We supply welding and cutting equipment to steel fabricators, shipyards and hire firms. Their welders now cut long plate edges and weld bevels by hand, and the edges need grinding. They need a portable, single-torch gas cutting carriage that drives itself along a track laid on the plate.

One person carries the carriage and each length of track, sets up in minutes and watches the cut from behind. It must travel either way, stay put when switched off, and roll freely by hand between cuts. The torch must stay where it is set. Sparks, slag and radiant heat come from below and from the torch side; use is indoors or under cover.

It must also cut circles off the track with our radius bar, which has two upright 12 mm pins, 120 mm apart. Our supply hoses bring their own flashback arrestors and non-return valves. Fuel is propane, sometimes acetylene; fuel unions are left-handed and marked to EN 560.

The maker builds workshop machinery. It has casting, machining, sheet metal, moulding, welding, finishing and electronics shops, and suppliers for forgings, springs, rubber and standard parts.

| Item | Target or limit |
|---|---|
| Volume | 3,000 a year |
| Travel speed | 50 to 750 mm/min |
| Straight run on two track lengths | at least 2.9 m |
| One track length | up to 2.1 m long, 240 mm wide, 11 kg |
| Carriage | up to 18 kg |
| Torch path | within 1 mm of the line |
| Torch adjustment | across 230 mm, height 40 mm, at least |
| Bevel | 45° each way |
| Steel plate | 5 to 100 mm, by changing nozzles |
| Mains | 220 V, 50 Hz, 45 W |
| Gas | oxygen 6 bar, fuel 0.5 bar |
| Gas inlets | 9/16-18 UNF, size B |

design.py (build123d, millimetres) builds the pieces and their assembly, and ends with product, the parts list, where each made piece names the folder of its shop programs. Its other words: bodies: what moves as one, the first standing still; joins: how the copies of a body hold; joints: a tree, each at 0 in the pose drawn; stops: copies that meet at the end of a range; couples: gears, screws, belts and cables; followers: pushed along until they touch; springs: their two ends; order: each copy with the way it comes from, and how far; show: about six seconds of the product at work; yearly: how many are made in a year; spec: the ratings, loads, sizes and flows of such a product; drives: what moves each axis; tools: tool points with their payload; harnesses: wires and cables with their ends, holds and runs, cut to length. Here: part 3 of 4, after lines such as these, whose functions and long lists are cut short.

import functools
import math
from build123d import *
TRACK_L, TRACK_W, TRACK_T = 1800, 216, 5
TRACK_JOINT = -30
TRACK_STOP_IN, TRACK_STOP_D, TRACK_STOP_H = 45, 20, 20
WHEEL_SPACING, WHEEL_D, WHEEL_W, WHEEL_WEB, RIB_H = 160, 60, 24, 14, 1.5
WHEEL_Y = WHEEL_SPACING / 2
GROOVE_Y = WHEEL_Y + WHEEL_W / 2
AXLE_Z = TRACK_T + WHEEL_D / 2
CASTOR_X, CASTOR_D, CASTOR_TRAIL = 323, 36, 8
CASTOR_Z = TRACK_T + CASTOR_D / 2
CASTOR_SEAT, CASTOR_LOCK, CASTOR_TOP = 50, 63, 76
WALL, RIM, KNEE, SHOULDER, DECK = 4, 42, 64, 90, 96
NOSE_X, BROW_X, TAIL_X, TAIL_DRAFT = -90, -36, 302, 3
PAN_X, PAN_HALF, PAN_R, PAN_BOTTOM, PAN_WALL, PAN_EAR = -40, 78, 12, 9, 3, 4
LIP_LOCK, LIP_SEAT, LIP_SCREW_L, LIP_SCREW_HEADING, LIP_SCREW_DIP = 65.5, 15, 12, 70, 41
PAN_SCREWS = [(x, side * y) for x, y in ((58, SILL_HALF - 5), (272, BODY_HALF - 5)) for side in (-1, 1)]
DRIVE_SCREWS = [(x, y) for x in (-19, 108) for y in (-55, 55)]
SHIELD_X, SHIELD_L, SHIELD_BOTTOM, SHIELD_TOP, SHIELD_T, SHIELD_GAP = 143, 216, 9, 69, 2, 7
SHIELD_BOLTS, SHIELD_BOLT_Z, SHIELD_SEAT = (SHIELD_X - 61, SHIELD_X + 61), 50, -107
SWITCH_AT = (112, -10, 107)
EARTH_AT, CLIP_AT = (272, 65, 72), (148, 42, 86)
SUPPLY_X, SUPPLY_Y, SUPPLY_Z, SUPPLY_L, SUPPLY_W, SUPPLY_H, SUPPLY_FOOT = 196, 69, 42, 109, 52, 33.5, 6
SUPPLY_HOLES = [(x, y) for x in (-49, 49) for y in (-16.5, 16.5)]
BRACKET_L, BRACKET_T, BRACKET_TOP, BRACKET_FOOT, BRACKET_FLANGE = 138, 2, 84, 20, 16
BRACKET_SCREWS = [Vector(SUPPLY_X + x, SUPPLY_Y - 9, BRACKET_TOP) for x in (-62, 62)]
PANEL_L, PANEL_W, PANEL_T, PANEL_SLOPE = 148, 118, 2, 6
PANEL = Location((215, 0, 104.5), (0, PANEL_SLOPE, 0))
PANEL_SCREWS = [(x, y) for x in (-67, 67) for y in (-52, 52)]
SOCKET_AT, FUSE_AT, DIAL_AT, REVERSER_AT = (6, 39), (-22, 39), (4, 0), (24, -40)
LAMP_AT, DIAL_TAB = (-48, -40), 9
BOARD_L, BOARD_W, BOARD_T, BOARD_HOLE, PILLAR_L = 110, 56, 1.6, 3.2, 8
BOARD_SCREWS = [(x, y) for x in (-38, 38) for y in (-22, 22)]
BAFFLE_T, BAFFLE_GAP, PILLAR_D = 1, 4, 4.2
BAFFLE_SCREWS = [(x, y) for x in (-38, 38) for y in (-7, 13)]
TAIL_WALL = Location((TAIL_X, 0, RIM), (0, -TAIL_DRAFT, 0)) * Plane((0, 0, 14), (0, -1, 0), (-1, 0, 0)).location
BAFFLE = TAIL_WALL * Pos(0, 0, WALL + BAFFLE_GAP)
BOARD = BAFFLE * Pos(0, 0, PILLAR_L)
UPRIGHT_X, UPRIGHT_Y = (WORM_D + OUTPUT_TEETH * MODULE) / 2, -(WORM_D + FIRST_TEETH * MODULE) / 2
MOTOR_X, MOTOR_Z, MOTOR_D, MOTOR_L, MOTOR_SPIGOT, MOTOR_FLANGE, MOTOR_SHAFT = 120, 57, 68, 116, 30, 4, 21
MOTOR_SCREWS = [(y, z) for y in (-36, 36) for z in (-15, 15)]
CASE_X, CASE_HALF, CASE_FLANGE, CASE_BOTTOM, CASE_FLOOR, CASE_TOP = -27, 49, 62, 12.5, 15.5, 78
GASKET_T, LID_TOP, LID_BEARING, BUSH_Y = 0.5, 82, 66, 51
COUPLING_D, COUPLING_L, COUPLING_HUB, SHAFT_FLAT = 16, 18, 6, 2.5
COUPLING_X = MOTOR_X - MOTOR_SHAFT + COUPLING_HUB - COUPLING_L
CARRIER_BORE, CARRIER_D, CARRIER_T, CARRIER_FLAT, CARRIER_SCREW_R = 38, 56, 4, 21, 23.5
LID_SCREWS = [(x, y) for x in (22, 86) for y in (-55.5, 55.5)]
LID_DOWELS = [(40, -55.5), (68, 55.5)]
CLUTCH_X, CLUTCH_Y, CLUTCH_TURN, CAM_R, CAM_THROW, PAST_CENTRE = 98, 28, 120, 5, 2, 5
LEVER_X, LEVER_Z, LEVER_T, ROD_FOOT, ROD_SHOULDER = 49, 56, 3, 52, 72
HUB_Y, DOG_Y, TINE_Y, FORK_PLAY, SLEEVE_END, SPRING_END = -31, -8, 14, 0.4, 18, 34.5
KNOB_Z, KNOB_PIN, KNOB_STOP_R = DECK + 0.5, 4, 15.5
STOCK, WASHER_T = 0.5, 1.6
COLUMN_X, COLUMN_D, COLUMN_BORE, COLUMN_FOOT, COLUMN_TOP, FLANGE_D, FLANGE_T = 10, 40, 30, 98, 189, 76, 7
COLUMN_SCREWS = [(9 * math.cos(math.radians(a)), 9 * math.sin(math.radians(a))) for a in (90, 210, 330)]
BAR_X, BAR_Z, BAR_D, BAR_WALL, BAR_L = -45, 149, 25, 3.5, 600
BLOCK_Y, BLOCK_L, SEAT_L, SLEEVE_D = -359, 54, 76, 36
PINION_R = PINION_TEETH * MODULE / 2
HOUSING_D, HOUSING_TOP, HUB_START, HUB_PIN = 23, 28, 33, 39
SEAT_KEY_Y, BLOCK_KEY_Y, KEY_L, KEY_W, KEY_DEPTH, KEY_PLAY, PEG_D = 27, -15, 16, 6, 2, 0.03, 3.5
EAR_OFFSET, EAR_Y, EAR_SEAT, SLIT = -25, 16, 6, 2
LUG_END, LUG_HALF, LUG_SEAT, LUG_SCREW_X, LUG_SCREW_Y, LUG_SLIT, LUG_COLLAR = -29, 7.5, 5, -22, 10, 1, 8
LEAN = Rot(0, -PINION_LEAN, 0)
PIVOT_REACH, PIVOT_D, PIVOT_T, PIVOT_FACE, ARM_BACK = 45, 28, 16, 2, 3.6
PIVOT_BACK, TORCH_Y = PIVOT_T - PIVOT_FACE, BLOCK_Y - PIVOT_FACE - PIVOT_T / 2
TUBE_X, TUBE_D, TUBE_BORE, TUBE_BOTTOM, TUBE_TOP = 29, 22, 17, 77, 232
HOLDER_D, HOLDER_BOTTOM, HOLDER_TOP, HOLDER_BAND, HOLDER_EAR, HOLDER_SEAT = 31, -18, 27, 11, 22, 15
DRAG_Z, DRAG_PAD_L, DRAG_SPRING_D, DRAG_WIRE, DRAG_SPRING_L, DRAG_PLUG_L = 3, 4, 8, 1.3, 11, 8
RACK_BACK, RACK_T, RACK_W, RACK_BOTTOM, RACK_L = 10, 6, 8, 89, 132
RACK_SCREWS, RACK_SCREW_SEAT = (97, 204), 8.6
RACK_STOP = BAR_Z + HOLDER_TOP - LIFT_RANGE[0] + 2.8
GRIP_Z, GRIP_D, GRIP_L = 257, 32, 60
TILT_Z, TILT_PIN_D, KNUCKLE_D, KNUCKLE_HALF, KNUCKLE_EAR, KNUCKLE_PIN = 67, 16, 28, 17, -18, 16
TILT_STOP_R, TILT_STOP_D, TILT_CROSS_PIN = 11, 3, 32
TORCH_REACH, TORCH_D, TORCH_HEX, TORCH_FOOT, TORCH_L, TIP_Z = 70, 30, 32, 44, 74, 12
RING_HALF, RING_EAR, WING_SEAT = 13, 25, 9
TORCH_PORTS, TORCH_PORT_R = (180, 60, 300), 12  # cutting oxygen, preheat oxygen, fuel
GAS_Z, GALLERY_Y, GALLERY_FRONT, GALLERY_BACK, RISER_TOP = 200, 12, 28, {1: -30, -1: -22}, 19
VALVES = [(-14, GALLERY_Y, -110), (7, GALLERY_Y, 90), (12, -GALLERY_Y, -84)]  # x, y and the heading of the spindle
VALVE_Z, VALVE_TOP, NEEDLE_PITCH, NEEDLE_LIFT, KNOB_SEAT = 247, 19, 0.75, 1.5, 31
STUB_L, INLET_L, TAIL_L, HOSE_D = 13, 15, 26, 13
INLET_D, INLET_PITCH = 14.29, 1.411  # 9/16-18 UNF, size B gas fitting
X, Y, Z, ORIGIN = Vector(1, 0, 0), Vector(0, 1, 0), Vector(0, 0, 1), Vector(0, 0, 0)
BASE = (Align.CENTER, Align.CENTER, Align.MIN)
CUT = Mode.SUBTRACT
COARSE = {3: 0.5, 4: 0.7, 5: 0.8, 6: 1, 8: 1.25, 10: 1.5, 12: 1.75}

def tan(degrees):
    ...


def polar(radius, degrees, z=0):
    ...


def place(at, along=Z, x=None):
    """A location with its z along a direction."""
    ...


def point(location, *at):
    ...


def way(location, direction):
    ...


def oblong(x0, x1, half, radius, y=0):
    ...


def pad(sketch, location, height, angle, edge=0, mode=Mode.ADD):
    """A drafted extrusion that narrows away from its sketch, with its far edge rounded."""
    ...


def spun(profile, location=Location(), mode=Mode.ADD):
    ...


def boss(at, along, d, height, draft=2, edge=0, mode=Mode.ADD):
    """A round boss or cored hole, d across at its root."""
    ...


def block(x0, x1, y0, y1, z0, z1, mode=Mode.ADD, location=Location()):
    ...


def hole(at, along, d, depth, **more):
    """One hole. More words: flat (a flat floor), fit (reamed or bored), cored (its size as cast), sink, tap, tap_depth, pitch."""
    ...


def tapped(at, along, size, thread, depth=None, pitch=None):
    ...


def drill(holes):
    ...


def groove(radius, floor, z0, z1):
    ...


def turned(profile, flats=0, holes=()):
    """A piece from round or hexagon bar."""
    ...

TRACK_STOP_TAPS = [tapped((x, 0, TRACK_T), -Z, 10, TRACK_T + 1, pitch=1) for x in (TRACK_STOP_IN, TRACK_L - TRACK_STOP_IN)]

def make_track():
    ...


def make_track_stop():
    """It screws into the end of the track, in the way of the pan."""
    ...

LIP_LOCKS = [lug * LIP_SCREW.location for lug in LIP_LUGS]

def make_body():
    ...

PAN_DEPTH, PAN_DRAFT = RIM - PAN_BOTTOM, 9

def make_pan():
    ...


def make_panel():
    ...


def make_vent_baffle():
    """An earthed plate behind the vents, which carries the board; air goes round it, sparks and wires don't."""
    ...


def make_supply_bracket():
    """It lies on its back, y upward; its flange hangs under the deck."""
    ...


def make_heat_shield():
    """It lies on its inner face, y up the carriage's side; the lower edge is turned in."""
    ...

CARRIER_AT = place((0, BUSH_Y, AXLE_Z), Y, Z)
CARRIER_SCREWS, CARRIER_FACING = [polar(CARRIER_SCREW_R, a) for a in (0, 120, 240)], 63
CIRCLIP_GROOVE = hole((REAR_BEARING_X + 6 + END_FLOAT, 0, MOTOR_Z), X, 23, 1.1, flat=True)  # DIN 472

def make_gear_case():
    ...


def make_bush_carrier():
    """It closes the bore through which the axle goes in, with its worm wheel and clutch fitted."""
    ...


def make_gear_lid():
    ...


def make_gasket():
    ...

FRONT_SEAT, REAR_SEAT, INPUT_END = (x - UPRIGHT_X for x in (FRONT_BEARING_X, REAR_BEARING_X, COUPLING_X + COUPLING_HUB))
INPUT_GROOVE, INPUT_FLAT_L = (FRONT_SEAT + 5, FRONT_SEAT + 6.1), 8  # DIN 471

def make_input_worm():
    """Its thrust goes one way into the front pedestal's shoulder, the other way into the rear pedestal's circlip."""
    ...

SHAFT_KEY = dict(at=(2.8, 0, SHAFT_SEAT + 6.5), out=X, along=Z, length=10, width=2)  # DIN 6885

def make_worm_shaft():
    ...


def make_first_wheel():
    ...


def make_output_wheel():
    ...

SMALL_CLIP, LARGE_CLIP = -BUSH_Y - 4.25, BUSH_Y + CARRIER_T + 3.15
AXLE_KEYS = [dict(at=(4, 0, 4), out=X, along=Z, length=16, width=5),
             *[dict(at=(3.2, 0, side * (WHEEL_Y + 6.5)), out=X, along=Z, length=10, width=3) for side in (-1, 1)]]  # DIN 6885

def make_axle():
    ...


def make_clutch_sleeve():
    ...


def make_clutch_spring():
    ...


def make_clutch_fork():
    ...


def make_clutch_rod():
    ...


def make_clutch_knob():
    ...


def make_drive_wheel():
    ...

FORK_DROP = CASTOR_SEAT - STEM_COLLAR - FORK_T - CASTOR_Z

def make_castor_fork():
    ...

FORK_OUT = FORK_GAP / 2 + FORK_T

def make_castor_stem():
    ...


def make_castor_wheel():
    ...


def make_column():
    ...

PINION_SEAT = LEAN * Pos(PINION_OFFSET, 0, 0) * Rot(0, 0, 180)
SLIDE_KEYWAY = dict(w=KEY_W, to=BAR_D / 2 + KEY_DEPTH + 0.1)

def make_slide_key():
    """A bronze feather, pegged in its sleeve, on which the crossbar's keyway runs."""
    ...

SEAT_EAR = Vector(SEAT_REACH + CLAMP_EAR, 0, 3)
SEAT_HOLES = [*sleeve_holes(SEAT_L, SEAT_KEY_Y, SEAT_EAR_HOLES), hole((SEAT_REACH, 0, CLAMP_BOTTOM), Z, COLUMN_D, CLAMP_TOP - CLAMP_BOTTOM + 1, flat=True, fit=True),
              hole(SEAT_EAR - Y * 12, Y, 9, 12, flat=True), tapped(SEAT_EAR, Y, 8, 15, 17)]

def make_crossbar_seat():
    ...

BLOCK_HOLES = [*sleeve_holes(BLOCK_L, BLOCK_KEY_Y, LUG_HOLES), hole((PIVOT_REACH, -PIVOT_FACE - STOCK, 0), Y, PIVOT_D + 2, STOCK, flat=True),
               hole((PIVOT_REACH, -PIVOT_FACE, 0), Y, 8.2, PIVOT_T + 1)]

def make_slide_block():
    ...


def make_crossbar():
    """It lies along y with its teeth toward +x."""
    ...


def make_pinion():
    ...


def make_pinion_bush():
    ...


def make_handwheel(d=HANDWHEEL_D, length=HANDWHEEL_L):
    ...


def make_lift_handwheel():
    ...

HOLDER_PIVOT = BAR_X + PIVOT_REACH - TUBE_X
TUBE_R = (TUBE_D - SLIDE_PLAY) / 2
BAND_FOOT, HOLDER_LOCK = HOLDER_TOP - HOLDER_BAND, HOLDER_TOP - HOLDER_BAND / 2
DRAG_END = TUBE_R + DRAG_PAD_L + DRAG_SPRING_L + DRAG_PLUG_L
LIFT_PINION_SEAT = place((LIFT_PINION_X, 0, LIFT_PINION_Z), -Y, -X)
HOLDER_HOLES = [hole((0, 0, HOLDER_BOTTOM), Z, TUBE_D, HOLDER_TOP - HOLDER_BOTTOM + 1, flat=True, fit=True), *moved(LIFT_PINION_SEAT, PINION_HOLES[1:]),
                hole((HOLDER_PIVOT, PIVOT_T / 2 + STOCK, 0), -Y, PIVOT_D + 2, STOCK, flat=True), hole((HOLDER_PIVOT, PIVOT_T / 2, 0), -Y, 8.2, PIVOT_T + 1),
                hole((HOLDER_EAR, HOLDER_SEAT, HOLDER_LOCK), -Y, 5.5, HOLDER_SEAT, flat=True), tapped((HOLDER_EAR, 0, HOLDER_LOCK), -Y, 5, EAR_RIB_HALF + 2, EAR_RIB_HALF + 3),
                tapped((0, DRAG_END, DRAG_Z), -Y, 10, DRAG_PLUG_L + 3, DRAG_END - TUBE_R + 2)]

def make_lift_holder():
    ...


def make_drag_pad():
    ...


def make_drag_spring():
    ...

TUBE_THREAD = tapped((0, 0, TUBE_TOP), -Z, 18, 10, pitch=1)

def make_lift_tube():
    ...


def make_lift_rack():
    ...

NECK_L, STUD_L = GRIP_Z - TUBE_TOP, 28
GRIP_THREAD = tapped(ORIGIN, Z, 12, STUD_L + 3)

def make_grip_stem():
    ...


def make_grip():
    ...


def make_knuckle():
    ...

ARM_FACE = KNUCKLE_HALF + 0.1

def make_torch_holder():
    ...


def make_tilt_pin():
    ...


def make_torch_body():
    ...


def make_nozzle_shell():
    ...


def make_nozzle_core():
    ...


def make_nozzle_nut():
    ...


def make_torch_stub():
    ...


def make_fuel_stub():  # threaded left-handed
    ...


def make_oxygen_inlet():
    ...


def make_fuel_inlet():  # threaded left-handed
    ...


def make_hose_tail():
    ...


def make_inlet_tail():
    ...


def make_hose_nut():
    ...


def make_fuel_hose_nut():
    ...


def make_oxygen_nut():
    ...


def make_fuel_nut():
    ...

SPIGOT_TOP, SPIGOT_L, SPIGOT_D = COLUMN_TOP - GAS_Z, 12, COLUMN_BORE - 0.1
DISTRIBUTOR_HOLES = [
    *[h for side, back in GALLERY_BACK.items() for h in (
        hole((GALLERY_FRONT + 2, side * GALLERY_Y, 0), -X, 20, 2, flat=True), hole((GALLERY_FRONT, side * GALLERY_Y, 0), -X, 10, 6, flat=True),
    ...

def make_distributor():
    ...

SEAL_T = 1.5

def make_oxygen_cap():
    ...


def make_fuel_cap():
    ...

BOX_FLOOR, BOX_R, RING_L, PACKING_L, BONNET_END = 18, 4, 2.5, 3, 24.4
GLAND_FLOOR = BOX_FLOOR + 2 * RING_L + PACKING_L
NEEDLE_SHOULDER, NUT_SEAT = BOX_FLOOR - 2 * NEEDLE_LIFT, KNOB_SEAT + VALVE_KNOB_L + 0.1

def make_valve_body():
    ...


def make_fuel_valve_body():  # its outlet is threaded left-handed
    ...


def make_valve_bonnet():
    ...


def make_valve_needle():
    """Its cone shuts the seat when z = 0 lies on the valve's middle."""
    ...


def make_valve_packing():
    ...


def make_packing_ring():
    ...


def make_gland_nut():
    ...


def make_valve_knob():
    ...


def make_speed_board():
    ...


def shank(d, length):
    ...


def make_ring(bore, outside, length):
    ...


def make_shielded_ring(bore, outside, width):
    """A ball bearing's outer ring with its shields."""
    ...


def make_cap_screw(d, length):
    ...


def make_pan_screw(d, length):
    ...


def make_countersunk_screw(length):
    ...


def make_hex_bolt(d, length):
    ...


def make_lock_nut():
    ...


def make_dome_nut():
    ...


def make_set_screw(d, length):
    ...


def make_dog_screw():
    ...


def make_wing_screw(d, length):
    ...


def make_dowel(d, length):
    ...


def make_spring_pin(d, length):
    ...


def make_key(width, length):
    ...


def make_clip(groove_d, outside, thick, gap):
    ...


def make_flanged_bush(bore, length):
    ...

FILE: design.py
def make_shoulder_screw():
    with BuildPart() as screw:
        spun([*shank(5, 7), (3.5, 0), (3.5, 4.1), (5.5, 4.1), (5.5, 6.8, 0.8), (0, 6.8)])
        block(-6, 6, -0.6, 0.6, 5.5, 7, CUT)
    return screw.part


def make_castor_pin():
    return turned([(0, -FORK_OUT - 2), (5, -FORK_OUT - 2), (5, -FORK_OUT), (2.96, -FORK_OUT), *groove(2.96, 2.5, FORK_OUT + 0.4, FORK_OUT + 1.15),
                   (2.96, FORK_OUT + 2.5), (2.5, FORK_OUT + 3), (0, FORK_OUT + 3)])


def make_panel_nut(d, flats, high):
    return turned([(d / 2, 0), (flats, 0), (flats, high), (d / 2, high)], flats)


def make_motor_stator():
    """The flange's face lies on z = 0, the shaft points to -z."""
    r = MOTOR_D / 2
    with BuildPart() as stator:
        spun([(0, -3), (MOTOR_SPIGOT / 2 - 0.5, -3), (MOTOR_SPIGOT / 2 - 0.02, -2.5), (MOTOR_SPIGOT / 2 - 0.02, 0), (r, 0), (r, MOTOR_L - 24), (r - 1.5, MOTOR_L - 24),
              (r - 2.5, MOTOR_L, 4), (0, MOTOR_L)])
        extrude(oblong(-42, 42, 21, 6), amount=MOTOR_FLANGE)
        drill([hole((y, z, 0), Z, 4.5, MOTOR_FLANGE, flat=True) for y, z in MOTOR_SCREWS])
        spun([(0, -3), (3.02, -3), (3.02, 12), (20.5, 12), (20.5, MOTOR_L - 12), (3.02, MOTOR_L - 12), (3.02, MOTOR_L - 3), (0, MOTOR_L - 3)], mode=CUT)
    return stator.part


def make_motor_rotor():
    with BuildPart() as rotor:
        spun([(0, -MOTOR_SHAFT), (2.6, -MOTOR_SHAFT), (2.99, 0.4 - MOTOR_SHAFT), (2.99, 12.1), (6, 12.1), (6, 16), (20, 16, 5), (20, 86, 5), (10, 86), (10, MOTOR_L - 12.1),
              (2.99, MOTOR_L - 12.1), (2.99, MOTOR_L - 4), (0, MOTOR_L - 4)])
        block(-3, 3, SHAFT_FLAT, 3, -MOTOR_SHAFT, 12 - MOTOR_SHAFT, CUT)
    return rotor.part


COUPLING_SCREWS = (COUPLING_HUB / 2, COUPLING_L - COUPLING_HUB / 2)
COUPLING_TAPS = [tapped((0, COUPLING_D / 2, z), -Y, 3, 5.5, 6) for z in COUPLING_SCREWS]


def make_coupling():
    """Two hubs, and the disc that slides between them."""
    r, floor = COUPLING_D / 2, COUPLING_HUB + 0.5
    return turned([(0, floor), (3, floor), (3, 0), (r, 0), *groove(r, r - 0.3, COUPLING_HUB, COUPLING_L - COUPLING_HUB), (r, COUPLING_L),
                   (3, COUPLING_L), (3, COUPLING_L - floor), (0, COUPLING_L - floor)], holes=COUPLING_TAPS)


def make_power_supply():
    """A potted module on a flat foot, with a terminal block at each end: mains at -x, 24 V at +x."""
    with BuildPart() as supply:
        extrude(oblong(-SUPPLY_L / 2, SUPPLY_L / 2, SUPPLY_W / 2, 2), amount=SUPPLY_FOOT)
        pad(oblong(10 - SUPPLY_L / 2, SUPPLY_L / 2 - 10, SUPPLY_W / 2, 2), Pos(0, 0, SUPPLY_FOOT), SUPPLY_H - SUPPLY_FOOT, 0.5, 1.5)
        block(-SUPPLY_L / 2, SUPPLY_L / 2, -9, 9, SUPPLY_FOOT, 18)
        drill([hole((x, y, SUPPLY_FOOT), -Z, 3.5, SUPPLY_FOOT + 1) for x, y in SUPPLY_HOLES])
    return supply.part


def make_socket():
    """Panel parts stand with the panel's back on z = 0."""
    with BuildPart() as socket:
        spun([(0, -8.5), (10, -8.5), (10, -2.5), (12, -2.5), (12, 0), (10, 0), (10, 13), (8.5, 13), (8.5, 1), (0, 1)])
        for a in (0, 120, 240):
            boss(polar(5.5, a, -8.5), -Z, 2.5, 5, 0)
    return socket.part


PLUG_TOP = 66


def make_plug():
    with BuildPart() as plug:
        spun([(0, 1), (8.35, 1), (8.35, 13), (10, 13), (10, 5), (12.5, 5), (12.5, 16.5, 1), (9, 16.5), (9, 36, 1), (0, 36)])
        with PolarLocations(12.6, 20):
            Cylinder(0.6, 14, align=BASE, mode=CUT)
    return plug.part


def make_plug_boot():
    return turned([(0, 36), (9.5, 36), (9.5, 46, 2), (6.5, 50, 2), (4.5, PLUG_TOP), (0, PLUG_TOP)])


def make_fuse_holder():
    with BuildPart() as holder:
        spun([(0, -22), (5, -22), (5, -9), (6, -9), (6, PANEL_T), (7.5, PANEL_T), (7.5, PANEL_T + 2), (6.5, PANEL_T + 2), (6.2, PANEL_T + 10, 1), (0, PANEL_T + 10)])
        for y in (-3, 3):
            block(-1.4, 1.4, y - 0.25, y + 0.25, -27, -22)
    return holder.part


def make_lamp():
    return turned([(0, -22), (5, -22), (5, PANEL_T), (6.5, PANEL_T), (6.5, PANEL_T + 1.8), (4, PANEL_T + 1.8), (4, PANEL_T + 5, 3), (0, PANEL_T + 5)])


def make_potentiometer():
    with BuildPart() as body:
        spun([(0, -9), (10, -9), (10, 0), (5, 0), (5, 6.5), (3.03, 6.5), (3.03, -1), (4.1, -1), (4.1, -3.2), (0, -3.2)])
        block(0, 12, -7.5, 7.5, -8, -6.5)
        block(-1.2, 1.2, DIAL_TAB - 0.5, DIAL_TAB + 0.5, -1, 1.8)  # locating tab
        for y in (-5, 0, 5):
            block(12, 17, y - 1, y + 1, -7.5, -7)
    return body.part


def make_potentiometer_shaft():
    with BuildPart() as shaft:
        spun([(0, -3.1), (4, -3.1), (4, -1.1), (3, -1.1), (3, 17), (0, 17)])
        block(1.5, 3, -3, 3, 8, 17, CUT)
    return shaft.part


def make_speed_knob():
    with BuildPart() as knob:
        spun([(0, 8.5), (5.5, 8.5), (5.5, 5), (8.5, 5), (8.5, 3), (13.5, 3), (13.5, 4.5), (10.5, 6.5), (9.5, 21, 1), (0, 21)])
        for k in range(12):
            boss(polar(10.8, 30 * k + 15, 7), Z, 3, 15, 0, mode=CUT)
        block(-9, -3, -0.4, 0.4, 20.6, 21, CUT)
        add(make_potentiometer_shaft(), mode=CUT)
    return knob.part


REVERSER_PIVOT, POWER_PIVOT, TOGGLE_THROW = 6, 3.5, 13
POWER_TAGS = (-4, 0)  # 7 clear of the motor and of the gear lid
REVERSER_TAGS = [(x, y, -28) for y in (-5.25, 5.25) for x in (-9.5, 0, 9.5)]


def make_reversing_switch():
    with BuildPart() as switch:
        block(-14.5, 14.5, -9.5, 9.5, -20, 0)
        spun([(0, 0), (6, 0), (6, 9, 0.8), (4.05, 9), (4.05, REVERSER_PIVOT - 4.05), (0, REVERSER_PIVOT - 4.05)])
        for x, y, z in REVERSER_TAGS:
            block(x - 0.4, x + 0.4, y - 2.4, y + 2.4, z, -20)
    return switch.part


def make_toggle_lever(ball, length):
    with BuildPart() as lever:
        Sphere(ball / 2)
        spun([(0, 0), (ball / 4, 0), (0.4 * ball, length, 0.3 * ball), (0, length)])
    return lever.part


def make_power_switch():
    with BuildPart() as switch:
        block(-6.5, 6.5, -4, 4, -13, -3)
        spun([(0, -3), (3, -3), (3, 5), (2.05, 5), (2.05, POWER_PIVOT - 2.05), (0, POWER_PIVOT - 2.05)])
        for x in POWER_TAGS:
            block(x - 1, x + 1, -0.4, 0.4, -18.1, -13)
    return switch.part


def make_cable_clip():
    with BuildPart() as clip:
        with Locations(place((10, 0, 3.2), Y)):
            Cylinder(3.2, 10)
        block(-5, 10, -5, 5, 0, 2.4)
        with Locations(place((10, 0, 3.2), Y), Location()):
            Hole(2.1)
    return clip.part


def make_ferrule():
    return turned([(3.75, 7), (7.3, 7, 1), *[c for z in (12, 17, 22) for c in ((7.3, z - 1), (6.9, z), (7.3, z + 1))], (7.3, TAIL_L), (HOSE_D / 2, TAIL_L), (HOSE_D / 2, 8.5), (3.75, 8.5)])


# ================================================================ Where the pieces stand
TRACK_STOPS_AT = [Pos(x, 0, TRACK_T) for x in (TRACK_JOINT - TRACK_L + TRACK_STOP_IN, TRACK_JOINT + TRACK_L - TRACK_STOP_IN)]
AXLE_AT = place((0, 0, AXLE_Z), Y, X)
WHEELS_AT = [place((0, side * WHEEL_Y, AXLE_Z), Y * side, X) for side in (-1, 1)]
UPRIGHT_AT = place((UPRIGHT_X, UPRIGHT_Y, AXLE_Z), Z, -X)
INPUT_AT = place((UPRIGHT_X, 0, MOTOR_Z), X, Y)
MOTOR_AT = place((MOTOR_X, 0, MOTOR_Z), X, Y)
CASTORS_AT = [Pos(CASTOR_X, y, 0) for y in (-GROOVE_Y, GROOVE_Y)]
CASTOR_HUB = place((CASTOR_TRAIL, 0, CASTOR_Z), Y, -Z)
CLUTCH_AT = Pos(CLUTCH_X, CLUTCH_Y, 0)
LIP_SCREWS_AT = [at * Location((0, 0, LIP_SCREW_L + 6), turn) for at, turn in zip(LIP_LOCKS, (20, 60))]
SHIELD_Y = SHIELD_SEAT - SHIELD_GAP
SEAT_AT, BLOCK_AT = Pos(BAR_X, 0, BAR_Z), Pos(BAR_X, BLOCK_Y, BAR_Z)
TUBE_AT = Pos(TUBE_X, TORCH_Y, 0)
HOLDER_AT, TILT_AT = TUBE_AT * Pos(0, 0, BAR_Z), TUBE_AT * Pos(0, 0, TILT_Z)
TORCH_AT = TUBE_AT * Pos(TORCH_REACH, 0, TORCH_FOOT)
PINION_RATIO = math.radians(PINION_R)
BUSHES_AT = [SEAT_AT * PINION_SEAT, BLOCK_AT * PINION_SEAT, HOLDER_AT * LIFT_PINION_SEAT]
PINIONS_AT = [at * Rot(0, 0, turn) for at, turn in zip(BUSHES_AT, (0, BLOCK_Y / PINION_RATIO, 0))]
GAS_AT = Pos(COLUMN_X, 0, GAS_Z)
VALVES_AT = [Location((COLUMN_X + x, y, VALVE_Z), heading) for x, y, heading in VALVES]
BONNETS_AT = [at * place(ORIGIN, X, Y) for at in VALVES_AT]
NEEDLES_AT = [at * Pos(0, 0, NEEDLE_LIFT) for at in BONNETS_AT]
INLETS_AT = [GAS_AT * place((GALLERY_FRONT, side * GALLERY_Y, 0), X, Z) for side in (1, -1)]
PLUGS_AT = [GAS_AT * place((back, side * GALLERY_Y, 0), -X, Z) for side, back in GALLERY_BACK.items()]
STUBS_AT = [TORCH_AT * Pos(polar(TORCH_PORT_R, a, TORCH_L)) for a in TORCH_PORTS]
UNIONS_AT = [*[at * Pos(0, 0, VALVE_TOP) for at in VALVES_AT], *[at * Pos(0, 0, STUB_L) for at in STUBS_AT]]
SOCKET, FUSE, LAMP, DIAL, REVERSER = (PANEL * Pos(*at) for at in (SOCKET_AT, FUSE_AT, LAMP_AT, DIAL_AT, REVERSER_AT))
SEAT_EARS_AT = [SEAT_AT * LEAN * Pos(EAR_OFFSET, y, EAR_SEAT) * Rot(0, 0, 90) for y in (EAR_Y, -EAR_Y)]
BLOCK_WING_AT, BLOCK_DRAG_AT = (BLOCK_AT * LEAN * Location((LUG_SCREW_X, y, LUG_SEAT), -20) for y in (LUG_SCREW_Y, -LUG_SCREW_Y))
TILT_EAR_AT = TILT_AT * place((0, -WING_SEAT, KNUCKLE_EAR), -Y, (1, 0, -1))
TORCH_EAR_AT = TILT_AT * place((TORCH_REACH + RING_EAR, -WING_SEAT, 0), -Y, (1, 0, 3))
ON_WASHER = Pos(0, 0, WASHER_T)
LIFT_EAR_AT = HOLDER_AT * place((HOLDER_EAR, HOLDER_SEAT, HOLDER_LOCK), Y, X)
DRAG_AT = HOLDER_AT * place((0, TUBE_R, DRAG_Z), Y)
SLIDE_KEYS_AT = [at * LEAN * place((0, y, 2 * KEY_DEPTH - SLIDE_KEYWAY["to"]), -Z, Y) for at, y in ((SEAT_AT, SEAT_KEY_Y), (BLOCK_AT, BLOCK_KEY_Y))]
COUPLING_AT = INPUT_AT * Pos(0, 0, COUPLING_X - UPRIGHT_X)
CLIP = place(CLIP_AT, -Z, -Y)
SUPPLY_AT = place((SUPPLY_X, SUPPLY_Y, SUPPLY_Z), -Y, X)
LEVERS_AT = [at * Rot(0, -TOGGLE_THROW, 0) for at in (REVERSER * Pos(0, 0, REVERSER_PIVOT), Pos(SWITCH_AT) * Pos(0, 0, POWER_PIVOT))]


def key_at(shaft, key):
    return shaft * place(key["at"], key["out"], key["along"])


if __name__ == "__main__":
    track, wheel, pinion, handwheel, knob = make_track(), make_drive_wheel(), make_pinion(), make_handwheel(), make_valve_knob()
    small_inner, small_outer, cross_pin = make_ring(8, 11.5, 6), make_shielded_ring(11.6, 19, 6), make_spring_pin(3, 14)
    long_wing, board_screw, lock_washer = make_wing_screw(6, 20), make_pan_screw(3, 6), make_clip(4.1, 7.6, 0.9, 0.3)
    sealing_ring = make_ring(12.2, 16, SEAL_T)

    def copies(piece, places):
        return [at * piece for at in places]

    assembly = Compound(children=[
        *copies(track, [Pos(TRACK_JOINT, 0, 0), Pos(TRACK_JOINT - TRACK_L, 0, 0)]),  # Track
        *copies(make_track_stop(), TRACK_STOPS_AT),  # Track stop
        Location() * make_body(),  # Body-1
        Location() * make_pan(),  # Pan-1
        *copies(make_pan_screw(4, 12), [place((x, y, RIM - PAN_EAR), -Z) for x, y in PAN_SCREWS]),  # Pan screw
        place((SHIELD_X, SHIELD_Y, 0), -Y, X) * make_heat_shield(),  # Heat shield-1
        *copies(make_ring(6.4, 12, SHIELD_GAP), [place((x, SHIELD_SEAT, SHIELD_BOLT_Z), -Y) for x in SHIELD_BOLTS]),  # Shield spacer
        *copies(make_hex_bolt(6, 20), [place((x, SHIELD_Y - SHIELD_T, SHIELD_BOLT_Z), -Y) for x in SHIELD_BOLTS]),  # Shield bolt

        PANEL * make_panel(),  # Panel-1
        *copies(make_pan_screw(4, 10), [PANEL * Pos(x, y, PANEL_T) for x, y in PANEL_SCREWS]),  # Panel screw
        SOCKET * make_socket(),  # Mains socket-1
        SOCKET * Pos(0, 0, PANEL_T) * make_panel_nut(20, 23, 2),  # Socket nut-1
        SOCKET * make_plug(),  # Mains plug-1
        SOCKET * make_plug_boot(),  # Plug boot-1
        FUSE * make_fuse_holder(),  # Fuse holder-1
        FUSE * Pos(0, 0, -3) * make_panel_nut(12, 15, 3),  # Fuse holder nut-1
        LAMP * make_lamp(),  # Pilot lamp-1
        LAMP * Pos(0, 0, -3) * make_panel_nut(10, 14, 3),  # Lamp nut-1
        DIAL * make_potentiometer(),  # Potentiometer-1
        DIAL * make_potentiometer_shaft(),  # Potentiometer shaft-1
        DIAL * Pos(0, 0, PANEL_T) * make_panel_nut(10, 14, 2),  # Potentiometer nut-1
        DIAL * make_speed_knob(),  # Speed knob-1
        REVERSER * make_reversing_switch(),  # Reversing switch-1
        LEVERS_AT[0] * make_toggle_lever(8, 17),  # Reversing lever-1
        REVERSER * Pos(0, 0, PANEL_T) * make_panel_nut(12, 16, 4),  # Switch nut-1
        Pos(SWITCH_AT) * make_power_switch(),  # Power switch-1
        LEVERS_AT[1] * make_toggle_lever(4, 11.5),  # Power lever-1
        Pos(SWITCH_AT) * make_panel_nut(6, 8, 1.6),  # Power switch nut-1
        BOARD * make_speed_board(),  # Speed board-1
        BAFFLE * make_vent_baffle(),  # Vent baffle-1
        *copies(make_ring(3, PILLAR_D, BAFFLE_T + BAFFLE_GAP), [BAFFLE * place((x, y, BAFFLE_T), -Z) for x, y in BAFFLE_SCREWS]),  # Baffle pillar
        *copies(make_ring(3, PILLAR_D, PILLAR_L), [BAFFLE * Pos(x, y) for x, y in BOARD_SCREWS]),  # Board pillar
        *copies(board_screw, [BOARD * Pos(x, y, BOARD_T) for x, y in BOARD_SCREWS]),  # Board screw
        *copies(make_pan_screw(3, 8), [TAIL_WALL * place((x, y, 0), -Z) for x, y in BAFFLE_SCREWS]),  # Pillar screw
        SUPPLY_AT * make_power_supply(),  # Power supply-1
        *copies(make_pan_screw(3, 8), [SUPPLY_AT * Pos(x, y, SUPPLY_FOOT) for x, y in SUPPLY_HOLES]),  # Supply screw
        SUPPLY_AT * Pos(0, -SUPPLY_Z, -BRACKET_T) * make_supply_bracket(),  # Supply bracket-1
        *copies(lock_washer, [place(at - Z * BRACKET_T, -Z) for at in BRACKET_SCREWS]),  # Bracket lock washer
        *copies(make_pan_screw(4, 8), [place(at - Z * (BRACKET_T + 0.9), -Z) for at in BRACKET_SCREWS]),  # Bracket screw
        place(Vector(EARTH_AT) - Z * 0.8, -Z) * lock_washer,  # Earth lock washer-1
        place(Vector(EARTH_AT) - Z * 1.7, -Z) * make_pan_screw(4, 10),  # Earth screw-1
        CLIP * make_cable_clip(),  # Cable clip-1
        place(Vector(CLIP_AT) - Z * 2.4, -Z) * make_pan_screw(4, 10),  # Clip screw-1
        Location() * make_gear_case(),  # Gear case-1
        Pos(0, 0, CASE_TOP) * make_gasket(),  # Gasket-1
        Location() * make_gear_lid(),  # Gear lid-1
        *copies(make_dowel(4, 10), [Pos(x, y, LID_TOP - 10) for x, y in LID_DOWELS]),  # Lid dowel
        *copies(make_cap_screw(4, 10), [Pos(x, y, LID_TOP) for x, y in LID_SCREWS]),  # Lid screw
        *copies(make_countersunk_screw(30), [Pos(x, y, DECK - 0.08) for x, y in DRIVE_SCREWS]),  # Drive screw
        MOTOR_AT * make_motor_stator(),  # Motor stator-1
        MOTOR_AT * make_motor_rotor(),  # Motor rotor-1
        *copies(make_cap_screw(4, 10), [MOTOR_AT * Pos(y, z, MOTOR_FLANGE) for y, z in MOTOR_SCREWS]),  # Motor screw
        INPUT_AT * make_input_worm(),  # Input worm-1
        COUPLING_AT * make_coupling(),  # Coupling-1
        *copies(make_set_screw(3, 5), [COUPLING_AT * place((0, SHAFT_FLAT + 5, z), Y) for z in COUPLING_SCREWS]),  # Coupling screw
        INPUT_AT * Pos(0, 0, FRONT_SEAT) * make_ring(12, 14.9, 5),  # Input bearing inner-1
        INPUT_AT * Pos(0, 0, FRONT_SEAT) * make_shielded_ring(15, 21, 5),  # Input bearing outer-1
        INPUT_AT * Pos(0, 0, INPUT_GROOVE[0] + 0.05) * make_clip(11.5, 14.9, 1, 2),  # Worm circlip-1
        INPUT_AT * Pos(0, 0, REAR_SEAT) * make_ring(10, 13.8, 6),  # Rear bearing inner-1
        INPUT_AT * Pos(0, 0, REAR_SEAT) * make_shielded_ring(13.9, 22, 6),  # Rear bearing outer-1
        place(CIRCLIP_GROOVE["at"], X, Z) * make_clip(18, CIRCLIP_GROOVE["d"], 1, 5),  # Bearing circlip-1
        UPRIGHT_AT * make_worm_shaft(),  # Worm shaft-1
        key_at(UPRIGHT_AT, SHAFT_KEY) * make_key(2, 10),  # Shaft key-1
        UPRIGHT_AT * Pos(0, 0, MOTOR_Z - AXLE_Z) * make_first_wheel(),  # First worm wheel-1
        *copies(small_inner, [Pos(UPRIGHT_X, UPRIGHT_Y, z) for z in (CASE_FLOOR, LID_BEARING)]),  # Shaft bearing inner
        *copies(small_outer, [Pos(UPRIGHT_X, UPRIGHT_Y, z) for z in (CASE_FLOOR, LID_BEARING)]),  # Shaft bearing outer
        AXLE_AT * Pos(0, 0, UPRIGHT_Y) * make_output_wheel(),  # Output worm wheel-1
        AXLE_AT * make_axle(),  # Axle-1
        place((0, -BUSH_Y, AXLE_Z), -Y) * make_flanged_bush(12, 12),  # Small axle bush-1
        CARRIER_AT * make_bush_carrier(),  # Bush carrier-1
        *copies(make_cap_screw(4, 12), [CARRIER_AT * Pos(at + Z * CARRIER_T) for at in CARRIER_SCREWS]),  # Carrier screw
        CARRIER_AT * Pos(0, 0, CARRIER_T) * make_flanged_bush(14, 14),  # Large axle bush-1
        AXLE_AT * Pos(0, 0, SMALL_CLIP + 0.05) * make_clip(11.5, 15.4, 1, 2),  # Small axle circlip-1
        AXLE_AT * Pos(0, 0, LARGE_CLIP + 0.05) * make_clip(13.4, 17.8, 1, 2),  # Large axle circlip-1
        place((0, HUB_Y - 1.32, AXLE_Z), Y, -Z) * make_clip(10, 20, 1.2, 8.3),  # Wheel clip-1
        place((0, SPRING_END, AXLE_Z), Y, -Z) * make_clip(12, 23, 1.3, 10.4),  # Spring clip-1
        key_at(AXLE_AT, AXLE_KEYS[0]) * make_key(5, 16),  # Clutch key-1
        AXLE_AT * make_clutch_sleeve(),  # Clutch sleeve-1
        AXLE_AT * Pos(0, 0, SLEEVE_END) * make_clutch_spring(),  # Clutch spring-1
        Pos(LEVER_X, CLUTCH_Y, LEVER_Z) * make_clutch_fork(),  # Clutch fork-1
        Pos(LEVER_X, CLUTCH_Y, LEVER_Z + LEVER_T + 0.1) * make_ring(7.05, 13, 1),  # Fork shim-1
        Pos(LEVER_X, CLUTCH_Y, LEVER_Z) * make_shoulder_screw(),  # Fork pivot-1
        CLUTCH_AT * make_clutch_rod(),  # Clutch rod-1
        CLUTCH_AT * Pos(0, 0, KNOB_Z) * make_clutch_knob(),  # Clutch knob-1
        CLUTCH_AT * place((0, 0, KNOB_Z + KNOB_PIN), Y) * make_spring_pin(2.5, 20),  # Knob pin-1
        *copies(wheel, WHEELS_AT),  # Drive wheel
        *copies(make_key(3, 10), [key_at(AXLE_AT, key) for key in AXLE_KEYS[1:]]),  # Wheel key
        *copies(make_ring(8.4, 16, WASHER_T), [at * Pos(0, 0, WHEEL_WEB) for at in WHEELS_AT]),  # Wheel washer
        *copies(make_lock_nut(), [at * Pos(0, 0, WHEEL_WEB + WASHER_T) for at in WHEELS_AT]),  # Wheel nut
        *copies(make_castor_stem(), [at * Pos(0, 0, CASTOR_SEAT) for at in CASTORS_AT]),  # Castor stem
        *copies(make_castor_fork(), [at * Pos(0, 0, CASTOR_Z + FORK_DROP) for at in CASTORS_AT]),  # Castor fork
        *copies(make_castor_wheel(), [at * CASTOR_HUB for at in CASTORS_AT]),  # Castor wheel
        *copies(make_castor_pin(), [at * CASTOR_HUB for at in CASTORS_AT]),  # Castor pin
        *copies(make_clip(5, 11, 0.7, 4.1), [at * CASTOR_HUB * Pos(0, 0, FORK_OUT + 0.42) for at in CASTORS_AT]),  # Castor clip
        *copies(make_wing_screw(6, 12), [at * place((4 + 12, 0, CASTOR_LOCK), X, Z) for at in CASTORS_AT]),  # Castor wing screw
        *copies(make_wing_screw(5, LIP_SCREW_L), LIP_SCREWS_AT),  # Lip wing screw
        Pos(COLUMN_X, 0, COLUMN_FOOT) * make_column(),  # Column-1
        *copies(make_cap_screw(6, 16), [place((COLUMN_X + x, y, DECK - WALL), -Z) for x, y in COLUMN_SCREWS]),  # Column screw
        SEAT_AT * make_crossbar_seat(),  # Crossbar seat-1
        SEAT_AT * place(SEAT_EAR - Y * 12, -Y) * make_cap_screw(8, 25),  # Seat clamp screw-1
        SEAT_AT * LEAN * make_crossbar(),  # Crossbar-1
        BLOCK_AT * make_slide_block(),  # Slide block-1
        *copies(make_ring(6.4, 12, WASHER_T), [*SEAT_EARS_AT, TILT_EAR_AT, TORCH_EAR_AT]),  # Clamp washer
        SEAT_EARS_AT[0] * ON_WASHER * make_wing_screw(6, 16),  # Slide wing screw-1
        SEAT_EARS_AT[1] * ON_WASHER * make_cap_screw(6, 16),  # Drag screw-1
        BLOCK_WING_AT * make_ring(5.3, 10, LUG_COLLAR),  # Block spacer-1
        BLOCK_WING_AT * Pos(0, 0, LUG_COLLAR) * make_wing_screw(5, 20),  # Block wing screw-1
        BLOCK_DRAG_AT * make_pan_screw(5, 12),  # Block drag screw-1
        *copies(make_slide_key(), SLIDE_KEYS_AT),  # Slide key
        *copies(make_dog_screw(), [at * Pos(0, 0, 2 * KEY_DEPTH + 7.5) for at in SLIDE_KEYS_AT]),  # Key screw
        *copies(pinion, PINIONS_AT),  # Pinion
        *copies(make_pinion_bush(), BUSHES_AT),  # Pinion bush
        *copies(handwheel, [at * Pos(0, 0, HUB_START) for at in PINIONS_AT[:2]]),  # Handwheel
        PINIONS_AT[2] * Pos(0, 0, HUB_START) * make_lift_handwheel(),  # Lift handwheel-1
        *copies(cross_pin, [at * place((0, 0, HUB_PIN), X) for at in PINIONS_AT]),  # Handwheel pin
        HOLDER_AT * make_lift_holder(),  # Lift holder-1
        HOLDER_AT * place((HOLDER_PIVOT, -PIVOT_T / 2, 0), -Y) * make_cap_screw(8, 45),  # Holder bolt-1
        BLOCK_AT * place((PIVOT_REACH, PIVOT_BACK, 0), Y) * make_ring(8.4, 16, WASHER_T),  # Holder washer-1
        BLOCK_AT * place((PIVOT_REACH, PIVOT_BACK + WASHER_T, 0), Y) * make_lock_nut(),  # Holder nut-1
        LIFT_EAR_AT * make_ring(5.3, 10, 1),  # Lift washer-1
        LIFT_EAR_AT * Pos(0, 0, 1) * make_wing_screw(5, 25),  # Lift wing screw-1
        DRAG_AT * make_drag_pad(),  # Drag pad-1
        DRAG_AT * Pos(0, 0, DRAG_PAD_L) * make_drag_spring(),  # Drag spring-1
        DRAG_AT * Pos(0, 0, DRAG_END - TUBE_R) * make_set_screw(10, DRAG_PLUG_L),  # Drag plug-1
        TUBE_AT * make_lift_tube(),  # Lift tube-1
        TUBE_AT * make_lift_rack(),  # Lift rack-1
        *copies(board_screw, [TUBE_AT * place((RACK_SCREW_SEAT, 0, z), -X) for z in RACK_SCREWS]),  # Rack screw
        TUBE_AT * place((RACK_BACK + RACK_T, 0, RACK_STOP), X) * make_pan_screw(3, 5),  # Lift stop screw-1
        TUBE_AT * Pos(0, 0, TUBE_TOP) * make_grip_stem(),  # Grip stem-1
        TUBE_AT * Pos(0, 0, GRIP_Z) * make_grip(),  # Grip-1
        TILT_AT * make_knuckle(),  # Knuckle-1
        TILT_AT * place((0, 0, KNUCKLE_PIN), Y) * make_spring_pin(3, 30),  # Knuckle pin-1
        TILT_EAR_AT * ON_WASHER * long_wing,  # Tilt wing screw-1
        TILT_AT * place(ORIGIN, X, -Z) * make_tilt_pin(),  # Tilt pin-1
        TILT_AT * make_torch_holder(),  # Torch holder-1
        TILT_AT * place((TILT_CROSS_PIN, 0, 0), Y) * make_spring_pin(4, 24),  # Tilt cross pin-1
        TILT_AT * place((ARM_FACE - 3, 0, TILT_STOP_R), X) * make_dowel(TILT_STOP_D, 12),  # Tilt stop-1
        TORCH_EAR_AT * ON_WASHER * long_wing,  # Torch wing screw-1
        TORCH_AT * make_torch_body(),  # Torch body-1
        *copies(make_torch_stub(), STUBS_AT[:2]),  # Torch stub
        STUBS_AT[2] * make_fuel_stub(),  # Fuel stub-1
        TORCH_AT * make_nozzle_core(),  # Nozzle core-1
        TORCH_AT * make_nozzle_shell(),  # Nozzle shell-1
        TORCH_AT * make_nozzle_nut(),  # Nozzle nut-1
        GAS_AT * make_distributor(),  # Distributor-1
        place((COLUMN_X, SPIGOT_D / 2 + 6, COLUMN_TOP - 6), Y) * make_set_screw(5, 6),  # Distributor screw-1
        INLETS_AT[0] * make_oxygen_inlet(),  # Oxygen inlet-1
        INLETS_AT[1] * make_fuel_inlet(),  # Fuel inlet-1
        *copies(make_inlet_tail(), [at * Pos(0, 0, INLET_L) for at in INLETS_AT]),  # Inlet tail
        INLETS_AT[0] * Pos(0, 0, INLET_L) * make_oxygen_nut(),  # Oxygen nut-1
        INLETS_AT[1] * Pos(0, 0, INLET_L) * make_fuel_nut(),  # Fuel nut-1
        PLUGS_AT[0] * sealing_ring,  # Sealing ring-1
        PLUGS_AT[1] * sealing_ring,  # Fuel sealing ring-1
        PLUGS_AT[0] * make_oxygen_cap(),  # Oxygen cap-1
        PLUGS_AT[1] * make_fuel_cap(),  # Fuel cap-1
        *copies(make_valve_body(), VALVES_AT[:2]),  # Valve body
        VALVES_AT[2] * make_fuel_valve_body(),  # Fuel valve body-1
        *copies(make_valve_bonnet(), BONNETS_AT),  # Valve bonnet
        *copies(make_valve_packing(), [at * Pos(0, 0, BOX_FLOOR + RING_L) for at in BONNETS_AT]),  # Valve packing
        *copies(make_packing_ring(), [at * Pos(0, 0, z) for z in (BOX_FLOOR, GLAND_FLOOR - RING_L) for at in BONNETS_AT]),  # Packing ring
        *copies(make_gland_nut(), BONNETS_AT),  # Gland nut
        *copies(make_valve_needle(), NEEDLES_AT),  # Valve needle
        *copies(knob, [at * Pos(0, 0, KNOB_SEAT) for at in NEEDLES_AT[:2]]),  # Oxygen knob
        NEEDLES_AT[2] * Pos(0, 0, KNOB_SEAT) * knob,  # Fuel knob-1
        *copies(make_dome_nut(), [at * Pos(0, 0, NUT_SEAT) for at in NEEDLES_AT]),  # Knob nut
        *copies(make_hose_tail(), UNIONS_AT),  # Hose tail
        *copies(make_hose_nut(), UNIONS_AT[:2] + UNIONS_AT[3:5]),  # Hose nut
        *copies(make_fuel_hose_nut(), UNIONS_AT[2::3]),  # Fuel hose nut
        *copies(make_ferrule(), UNIONS_AT),  # Ferrule
    ])


def each(name, count):
    return [f"{name}-{k + 1}" for k in range(count)]


def made(material, finish, *names, **more):
    return {name: dict(folder=name.lower().replace(" ", "_"), material=material, finish=finish) | more for name in names}


def bought(name, material=None, finish=None, grams=None, *threads, **more):
    entry = dict(bought=name, material=material, finish=finish, grams=grams, threads=list(threads))
    return {word: value for word, value in entry.items() if value} | more


def male(d, pitch, z0, z1):
    return {"male": True, "d": d, "pitch": pitch, "from": [0, 0, z0], "to": [0, 0, z1]}


def female(d, pitch, z0, z1):
    return male(d, pitch, z0, z1) | {"male": False}


def threads_of(holes):
    return [{"male": False, "d": h["tap"], "pitch": h["pitch"], "from": h["at"], "to": h["at"] + h["along"] * h["tap_depth"]} for h in holes if "tap" in h]


def wing_screw(d, length, finish="zinc steel"):
    return bought(f"wing screw M{d} x {length}, DIN 316, {finish}", "malleable iron and steel 4.6", finish, {5: 8, 6: 14}[d], male(d, COARSE[d], -length, 0))


def spring_pin(d, length):
    return bought(f"slotted spring pin ISO 8752 {d} x {length}, heavy duty", "spring steel", "oiled spring steel", flexible=True)


def circlip(d):
    return bought(f"shaft circlip DIN 471 {d} x 1", "spring steel", "blackened steel", flexible=True)


def parallel_key(width, length):
    return bought(f"parallel key DIN6885 A {width} x {width} x {length}, steel C45", "steel C45", "bright steel")


def joint(name, kind, on, moves, location, span=None, **more):
    """A joint along the z of a location."""
    return dict(name=name, type=kind, on=on, moves=moves, at=location.position, axis=way(location, Z), **({"range": list(span)} if span else {}), **more)


def put(names, side=None, travel=30, **more):
    step = {"put": [names] if isinstance(names, str) else names}
    return step | ({"from": side, "travel": travel} if side is not None else {}) | more


def group(name, *steps):
    return {"group": name, "steps": list(steps)}


def pinion_steps(k, wheel):
    out, n = way(PINIONS_AT[k], Z), k + 1
    return [put(f"Pinion-{n}", out, 50), put(f"Pinion bush-{n}", out, 45), put(wheel, out, 20), put(f"Handwheel pin-{n}", way(PINIONS_AT[k], -X), 16)]


MOTOR = "brushed DC motor 24 V 30 W 4200 rpm, 68 mm, flange mount, 6 mm D shaft"
SUPPLY = "encapsulated power supply 230 V to 24 V, 2.5 A, 60 W, class II, screw terminals, 109 x 52 x 33.5"
POT = "rotary potentiometer 20 mm, 47k linear, 0.4 W, plastic case, M10 bush and D shaft"
INLET = "circular mains connector, 20 mm panel socket, 3 pins, earth pin bonded to the shell, 250 V, 10 A"
CORD_PLUG = "circular mains cable plug with boot, 3 contacts, 250 V, 10 A"
FUSE_HOLDER = "panel fuse holder 5 x 20 with fuse T1A 250 V"
PILOT = "LED pilot lamp with resistor, short plastic body, M10, 24 V, red"
DPDT = "short-lever toggle switch with solder tags, 12 mm bush, DPDT centre off, 10 A 250 V"
SPST = "miniature toggle switch MTS-101, on-off, 3 A 250 V"
DIE_CAST, BRASS, TURNING_STEEL = "aluminium A380", "brass C360", "free-cutting steel 11SMnPb30"
UP, INWARD = way(PANEL, Z), way(BOARD, Z)
GASES = ("cutting oxygen", "preheat oxygen", "fuel")
GAS_KNOBS = ("Oxygen knob-1", "Oxygen knob-2", "Fuel knob-1")
VALVE_BODIES, STUBS = [*each("Valve body", 2), "Fuel valve body-1"], [*each("Torch stub", 2), "Fuel stub-1"]
UNION_NUTS = ["Hose nut-1", "Hose nut-2", "Fuel hose nut-1", "Hose nut-3", "Hose nut-4", "Fuel hose nut-2"]
HANDWHEELS = ("Handwheel-1", "Handwheel-2", "Lift handwheel-1")
# The pan's sloping ends meet the upper edge of the stops, which unscrew so that more sections can be joined on.
STOP_REACH = TRACK_STOP_D / 2 - (RIM - TRACK_T - TRACK_STOP_H + 1) * tan(PAN_DRAFT)
TRAVEL_RANGE = (TRACK_STOPS_AT[0].position.X + STOP_REACH - PAN_X, TRACK_STOPS_AT[1].position.X - STOP_REACH - TAIL_X)


def tags(copy, location, out, **pins):
    """The solder tags of a panel part."""
    pins = {name: point(location, *at) for name, at in pins.items()}
    return {"on": copy, "by": "solder", "at": sum(pins.values(), ORIGIN) / len(pins), "out": way(location, out), "pins": pins}


def header(reference, **more):
    """It is plugged from under the body, before the pan goes on."""
    return {"board": "Speed board-1", "ref": reference, "after": "Earth screw-1", "keyed": "each housing has another size or number of ways", **more}


def terminals(side):
    """The power supply's screw terminals: mains toward the nose, 24 V toward the tail."""
    return {"on": "Power supply-1", "by": "ferrule", "at": point(SUPPLY_AT, side * SUPPLY_L / 2, 0, 12), "out": X * side, "row": Z, "pitch": 7.5, "after": "Bracket screw-1"}


def wire(net, start, end, colour, amps=0.5, size="AWG22"):
    return [net, start, end, f"{size} silicone {colour}", amps]


def hose(k, colour, length, *arch):
    ends = {end: {"on": f"Hose tail-{n + 1}", "by": "fitting", "at": point(UNIONS_AT[n], 0, 0, TAIL_L), "out": Z} for end, n in (("valve", k), ("torch", k + 3))}
    return {"name": f"{GASES[k].capitalize()} hose", "ends": ends, "runs": [["valve", length, *arch, "torch"]],
            "cables": [{"kind": f"{colour} rubber hose", "d": HOSE_D, "from": "valve", "to": "torch"}]}


# Mains, 220 V 0.4 A: cord, socket, fuse T1A, power switch, power supply. None of it reaches the board.
# Earth goes to its own screw on an unpainted boss of the body, and through the socket's shell to the panel.
# 24 V rail, 2.5 A, isolated: power supply, J1, fuse T2.5A. J4 feeds the pilot lamp, and J3 takes the speed dial.
# Motor, 2 to 24 V, 1.8 A at its rating and limited to 2.8 A at a stall: rail, J2, reversing switch, J2, J5, motor, and back through the board's MOSFET.
# Either switch stops the travel; there is no brake, encoder or sensor. Each soldered tag has a shrink sleeve.
HARNESSES = [
    {"name": "Mains", "after": "Bracket screw-1",
     "ends": {"socket": tags("Mains socket-1", SOCKET, -Z, **{pin: polar(5.5, a, -13.5) for pin, a in (("PE", 0), ("L", 120), ("N", 240))}) | {"after": "Switch nut-1"},
              "fuse": tags("Fuse holder-1", FUSE, -Z, tip=(0, 3, -27), side=(0, -3, -27)) | {"after": "Switch nut-1"},
              "switch": tags("Power switch-1", Pos(SWITCH_AT), Y, **{pin: (x, 0.4, -17) for pin, x in zip(("on", "common"), POWER_TAGS)}),
              "earth": {"on": "Earth screw-1", "by": "ring M4", "at": EARTH_AT, "out": -Y, "row": -Z, "after": "Earth screw-1"}, "supply": terminals(-1)},
     "holds": {"tee": {"at": [174, 44, 75], "along": X}, "clip": {"by": "Cable clip-1", "at": point(CLIP, 10, 0, 3.2), "along": X, "after": "Cable clip-1"}},
     "runs": [["socket", 65, [212, 50, 76], [192, 52, 74], "tee"], ["fuse", 22, "tee"], ["socket", 70, [236, 36, 76], "earth"], ["tee", 32, "clip"],
              ["clip", 75, [124, 31, 86.5], [112, 19, 87], "switch"], ["clip", 75, [131, 42, 81], [127, 54, 68], "supply"]],
     "wires": [wire("LINE", "socket.L", "fuse.tip", "brown", size="AWG20"), wire("FUSED", "fuse.side", "switch.common", "brown", size="AWG20"),
               wire("L", "switch.on", "supply.1", "brown", size="AWG20"), wire("N", "socket.N", "supply.2", "blue", size="AWG20"),
               wire("PE", "socket.PE", "earth.1", "green-yellow", 0, "AWG18")]},
    {"name": "Supply", "after": "Bracket screw-1",
     "ends": {"supply": terminals(1), "board": header("J1", after="Bracket screw-1")},
     "runs": [["supply", 52, "board"]],
     "wires": [wire("SUPPLY", "supply.1", "board.1", "red", 1.8, "AWG20"), wire("GND", "supply.2", "board.2", "black", 1.8, "AWG20")]},
    {"name": "Reversing", "after": "Switch nut-1",
     "ends": {"switch": tags("Reversing switch-1", REVERSER, -Z, **dict(zip("abcdef", REVERSER_TAGS))), "board": header("J2")},
     "runs": [["switch", 70, [240, -44, 46], "board"]],
     "wires": [wire(net, f"board.{k + 1}", f"switch.{tag}", colour, 1.8, "AWG20") for k, (net, tag, colour) in enumerate((
         ("+24V", "a", "red"), ("+24V", "f", "red"), ("ARMATURE", "c", "black"), ("ARMATURE", "d", "black"), ("M1", "b", "yellow"), ("M2", "e", "white")))]},
    {"name": "Dial", "after": "Switch nut-1",
     "ends": {"dial": tags("Potentiometer-1", DIAL, X, fast=(17, 5, -7.25), wiper=(17, 0, -7.25), slow=(17, -5, -7.25)), "board": header("J3")},
     "runs": [["dial", 52, "board"]],
     "wires": [wire(pin.upper(), f"board.{k + 1}", f"dial.{pin}", colour, 0.01, "AWG24")
               for k, (pin, colour) in enumerate((("fast", "orange"), ("wiper", "violet"), ("slow", "grey")))]},
    {"name": "Lamp", "after": "Switch nut-1",
     "ends": {"lamp": {"on": "Pilot lamp-1", "by": "lead", "at": point(LAMP, 0, 0, -22), "out": -UP, "row": Y, "pitch": 4}, "board": header("J4")},
     "holds": {"tape": {"by": "tape", "on": "Panel-1", "at": point(PANEL, -8, -21, -1.8), "along": way(PANEL, X)}},
     "runs": [{"via": ["lamp", 70, [178, -38, 78], [190, -26, 96], "tape", 75, [250, -21, 90], "board"], "cover": "twisted"}],
     "wires": [wire("+24V", "board.1", "lamp.1", "red", 0.01), wire("GND", "board.2", "lamp.2", "black", 0.01)]},
    {"name": "Motor", "after": "@drive",
     "ends": {"motor": {"on": "Motor stator-1", "by": "lead", "at": point(MOTOR_AT, 18, 4, MOTOR_L), "out": X, "row": Y, "pitch": 4}, "board": header("J5", after="@drive")},
     "runs": [{"via": ["motor", 80, "board"], "cover": "twisted"}],
     "wires": [wire("M1", "board.1", "motor.1", "red", 1.8, "AWG20"), wire("M2", "board.3", "motor.2", "black", 1.8, "AWG20")]},
    # The cord is soldered and clamped inside the plug, and goes on to a wall plug
    {"name": "Cord",
     "ends": {"plug": {"on": "Plug boot-1", "by": "mould", "at": point(SOCKET, 0, 0, PLUG_TOP), "out": UP},
              "supply": {"by": "open", "body": "carriage", "at": [600, 280, 3], "out": polar(1, 213)}},
     "runs": [["plug", 507, [245, 49, 186], [300, 85, 155], [400, 150, 90], [540, 240, 10], "supply"]],
     "cables": [{"kind": "3x0.75 black rubber cable", "d": 5.7, "from": "plug", "to": "supply",
                 "cores": [["LINE", "1", "1", "brown", 0.5], ["N", "2", "2", "blue", 0.5], ["PE", "3", "3", "green-yellow", 0]]}]},
    # Each hose is cut 35 longer than its run, to lie over the barbs inside its ferrules
    hose(0, "black", 525, [2, -10, 338], [12, -60, 347], [42, -180, 314], [74, -310, 275], [85, -362, 220]),
    hose(1, "black", 510, [28, -10, 337], [55, -60, 338], [105, -180, 296], [124, -300, 264], [111, -352, 215]),
    hose(2, "red", 510, [24, -27, 335], [35, -93, 328], [54, -184, 294], [88, -323, 260], [102, -368, 215]),
]

product = {
    "name": "Track-mounted gas cutting carriage",
    "yearly": 3000,
    "pieces": {
        **made("mild steel S235", "#3c3c38 paint", "Track", threads=threads_of(TRACK_STOP_TAPS)),
        **made(TURNING_STEEL, "blackened steel", "Track stop", threads=[male(10, 1, 0.5 - TRACK_T, -1)]),
        **made(DIE_CAST, "#d6cfa4 paint", "Body", "Pan"),
        **made(DIE_CAST, "aluminium", "Gear case", "Gear lid", "Column", "Handwheel", "Lift handwheel", "Knuckle", "Torch holder"),
        **made(DIE_CAST, "aluminium", "Crossbar seat", threads=threads_of(SEAT_HOLES)),
        **made(DIE_CAST, "aluminium", "Slide block", threads=threads_of(BLOCK_HOLES)),
        **made(DIE_CAST, "aluminium", "Lift holder", threads=threads_of(HOLDER_HOLES)),
        **made("aluminium 5052-H32", "aluminium", "Panel"),
        **made("steel DC01", "#4a3a34 paint", "Heat shield"),
        **made("steel DC01", "zinc steel", "Clutch fork", "Castor fork"),
        **made("galvanised steel DX51D", "zinc steel", "Vent baffle", "Supply bracket"),
        **made("aluminium 6061-T6", "aluminium", "Bush carrier"),

        **made("rubber NBR", "black rubber", "Gasket"),
        **made("alloy steel 42CrMo4", "bright steel", "Input worm", "Worm shaft", "Axle", "Clutch sleeve"),
        **made("phosphor bronze", "bronze", "First worm wheel", "Output worm wheel", "Slide key"),
        **made("spring steel", "spring steel", "Clutch spring", "Drag spring"),
        **made(TURNING_STEEL, "blackened steel", "Drive wheel", "Castor wheel", "Pinion", "Clutch rod", "Tilt pin"),
        **made(TURNING_STEEL, "blackened steel", "Grip stem", threads=[male(18, 1, -8, -2), male(12, 1.75, NECK_L + 3, NECK_L + STUD_L)]),
        **made("mild steel S235", "zinc steel", "Castor stem", set=True),
        **made("structural steel S355", "chrome", "Crossbar"),
        **made("structural steel S355", "chrome", "Lift tube", threads=threads_of([TUBE_THREAD])),
        **made("bakelite", "#3f9448 plastic", "Grip", threads=threads_of([GRIP_THREAD])),
        **made("bakelite", "#2f9c82 plastic", "Clutch knob"),
        **made("PA6-GF30", "#2c4fb0 plastic", "Oxygen knob", folder="valve_knob"),
        **made("PA6-GF30", "#d8303f plastic", "Fuel knob", folder="valve_knob"),
        **made("brass CW617N", "brass", "Distributor", threads=threads_of(DISTRIBUTOR_HOLES)),
        **made(BRASS, "brass", "Lift rack", "Nozzle core", "Hose tail", "Inlet tail", "Packing ring", "Drag pad"),
        **made(BRASS, "brass", "Pinion bush", threads=[male(16, 1, HOUSING_TOP - 9, HOUSING_TOP - 2)]),
        **made(BRASS, "brass", "Torch body", threads=[male(22, 1.5, 0, 7.5)]),
        **made(BRASS, "brass", "Nozzle nut", threads=[female(22, 1.5, -1, 7.5)]),
        **made(BRASS, "brass", "Torch stub", "Fuel stub", threads=[male(12, 1, STUB_L - 9, STUB_L)]),
        **made(BRASS, "brass", "Valve body", "Fuel valve body", threads=[male(12, 1, VALVE_TOP - 9, VALVE_TOP)]),
        **made(BRASS, "brass", "Hose nut", "Fuel hose nut", threads=[female(12, 1, -7, 1.3)]),
        **made(BRASS, "brass", "Oxygen inlet", "Fuel inlet", threads=[male(INLET_D, INLET_PITCH, INLET_L - 9, INLET_L)]),
        **made(BRASS, "brass", "Oxygen nut", "Fuel nut", threads=[female(INLET_D, INLET_PITCH, -7, 1.3)]),
        **made(BRASS, "brass", "Oxygen cap", threads=[male(12, 1, -7, 0)]),
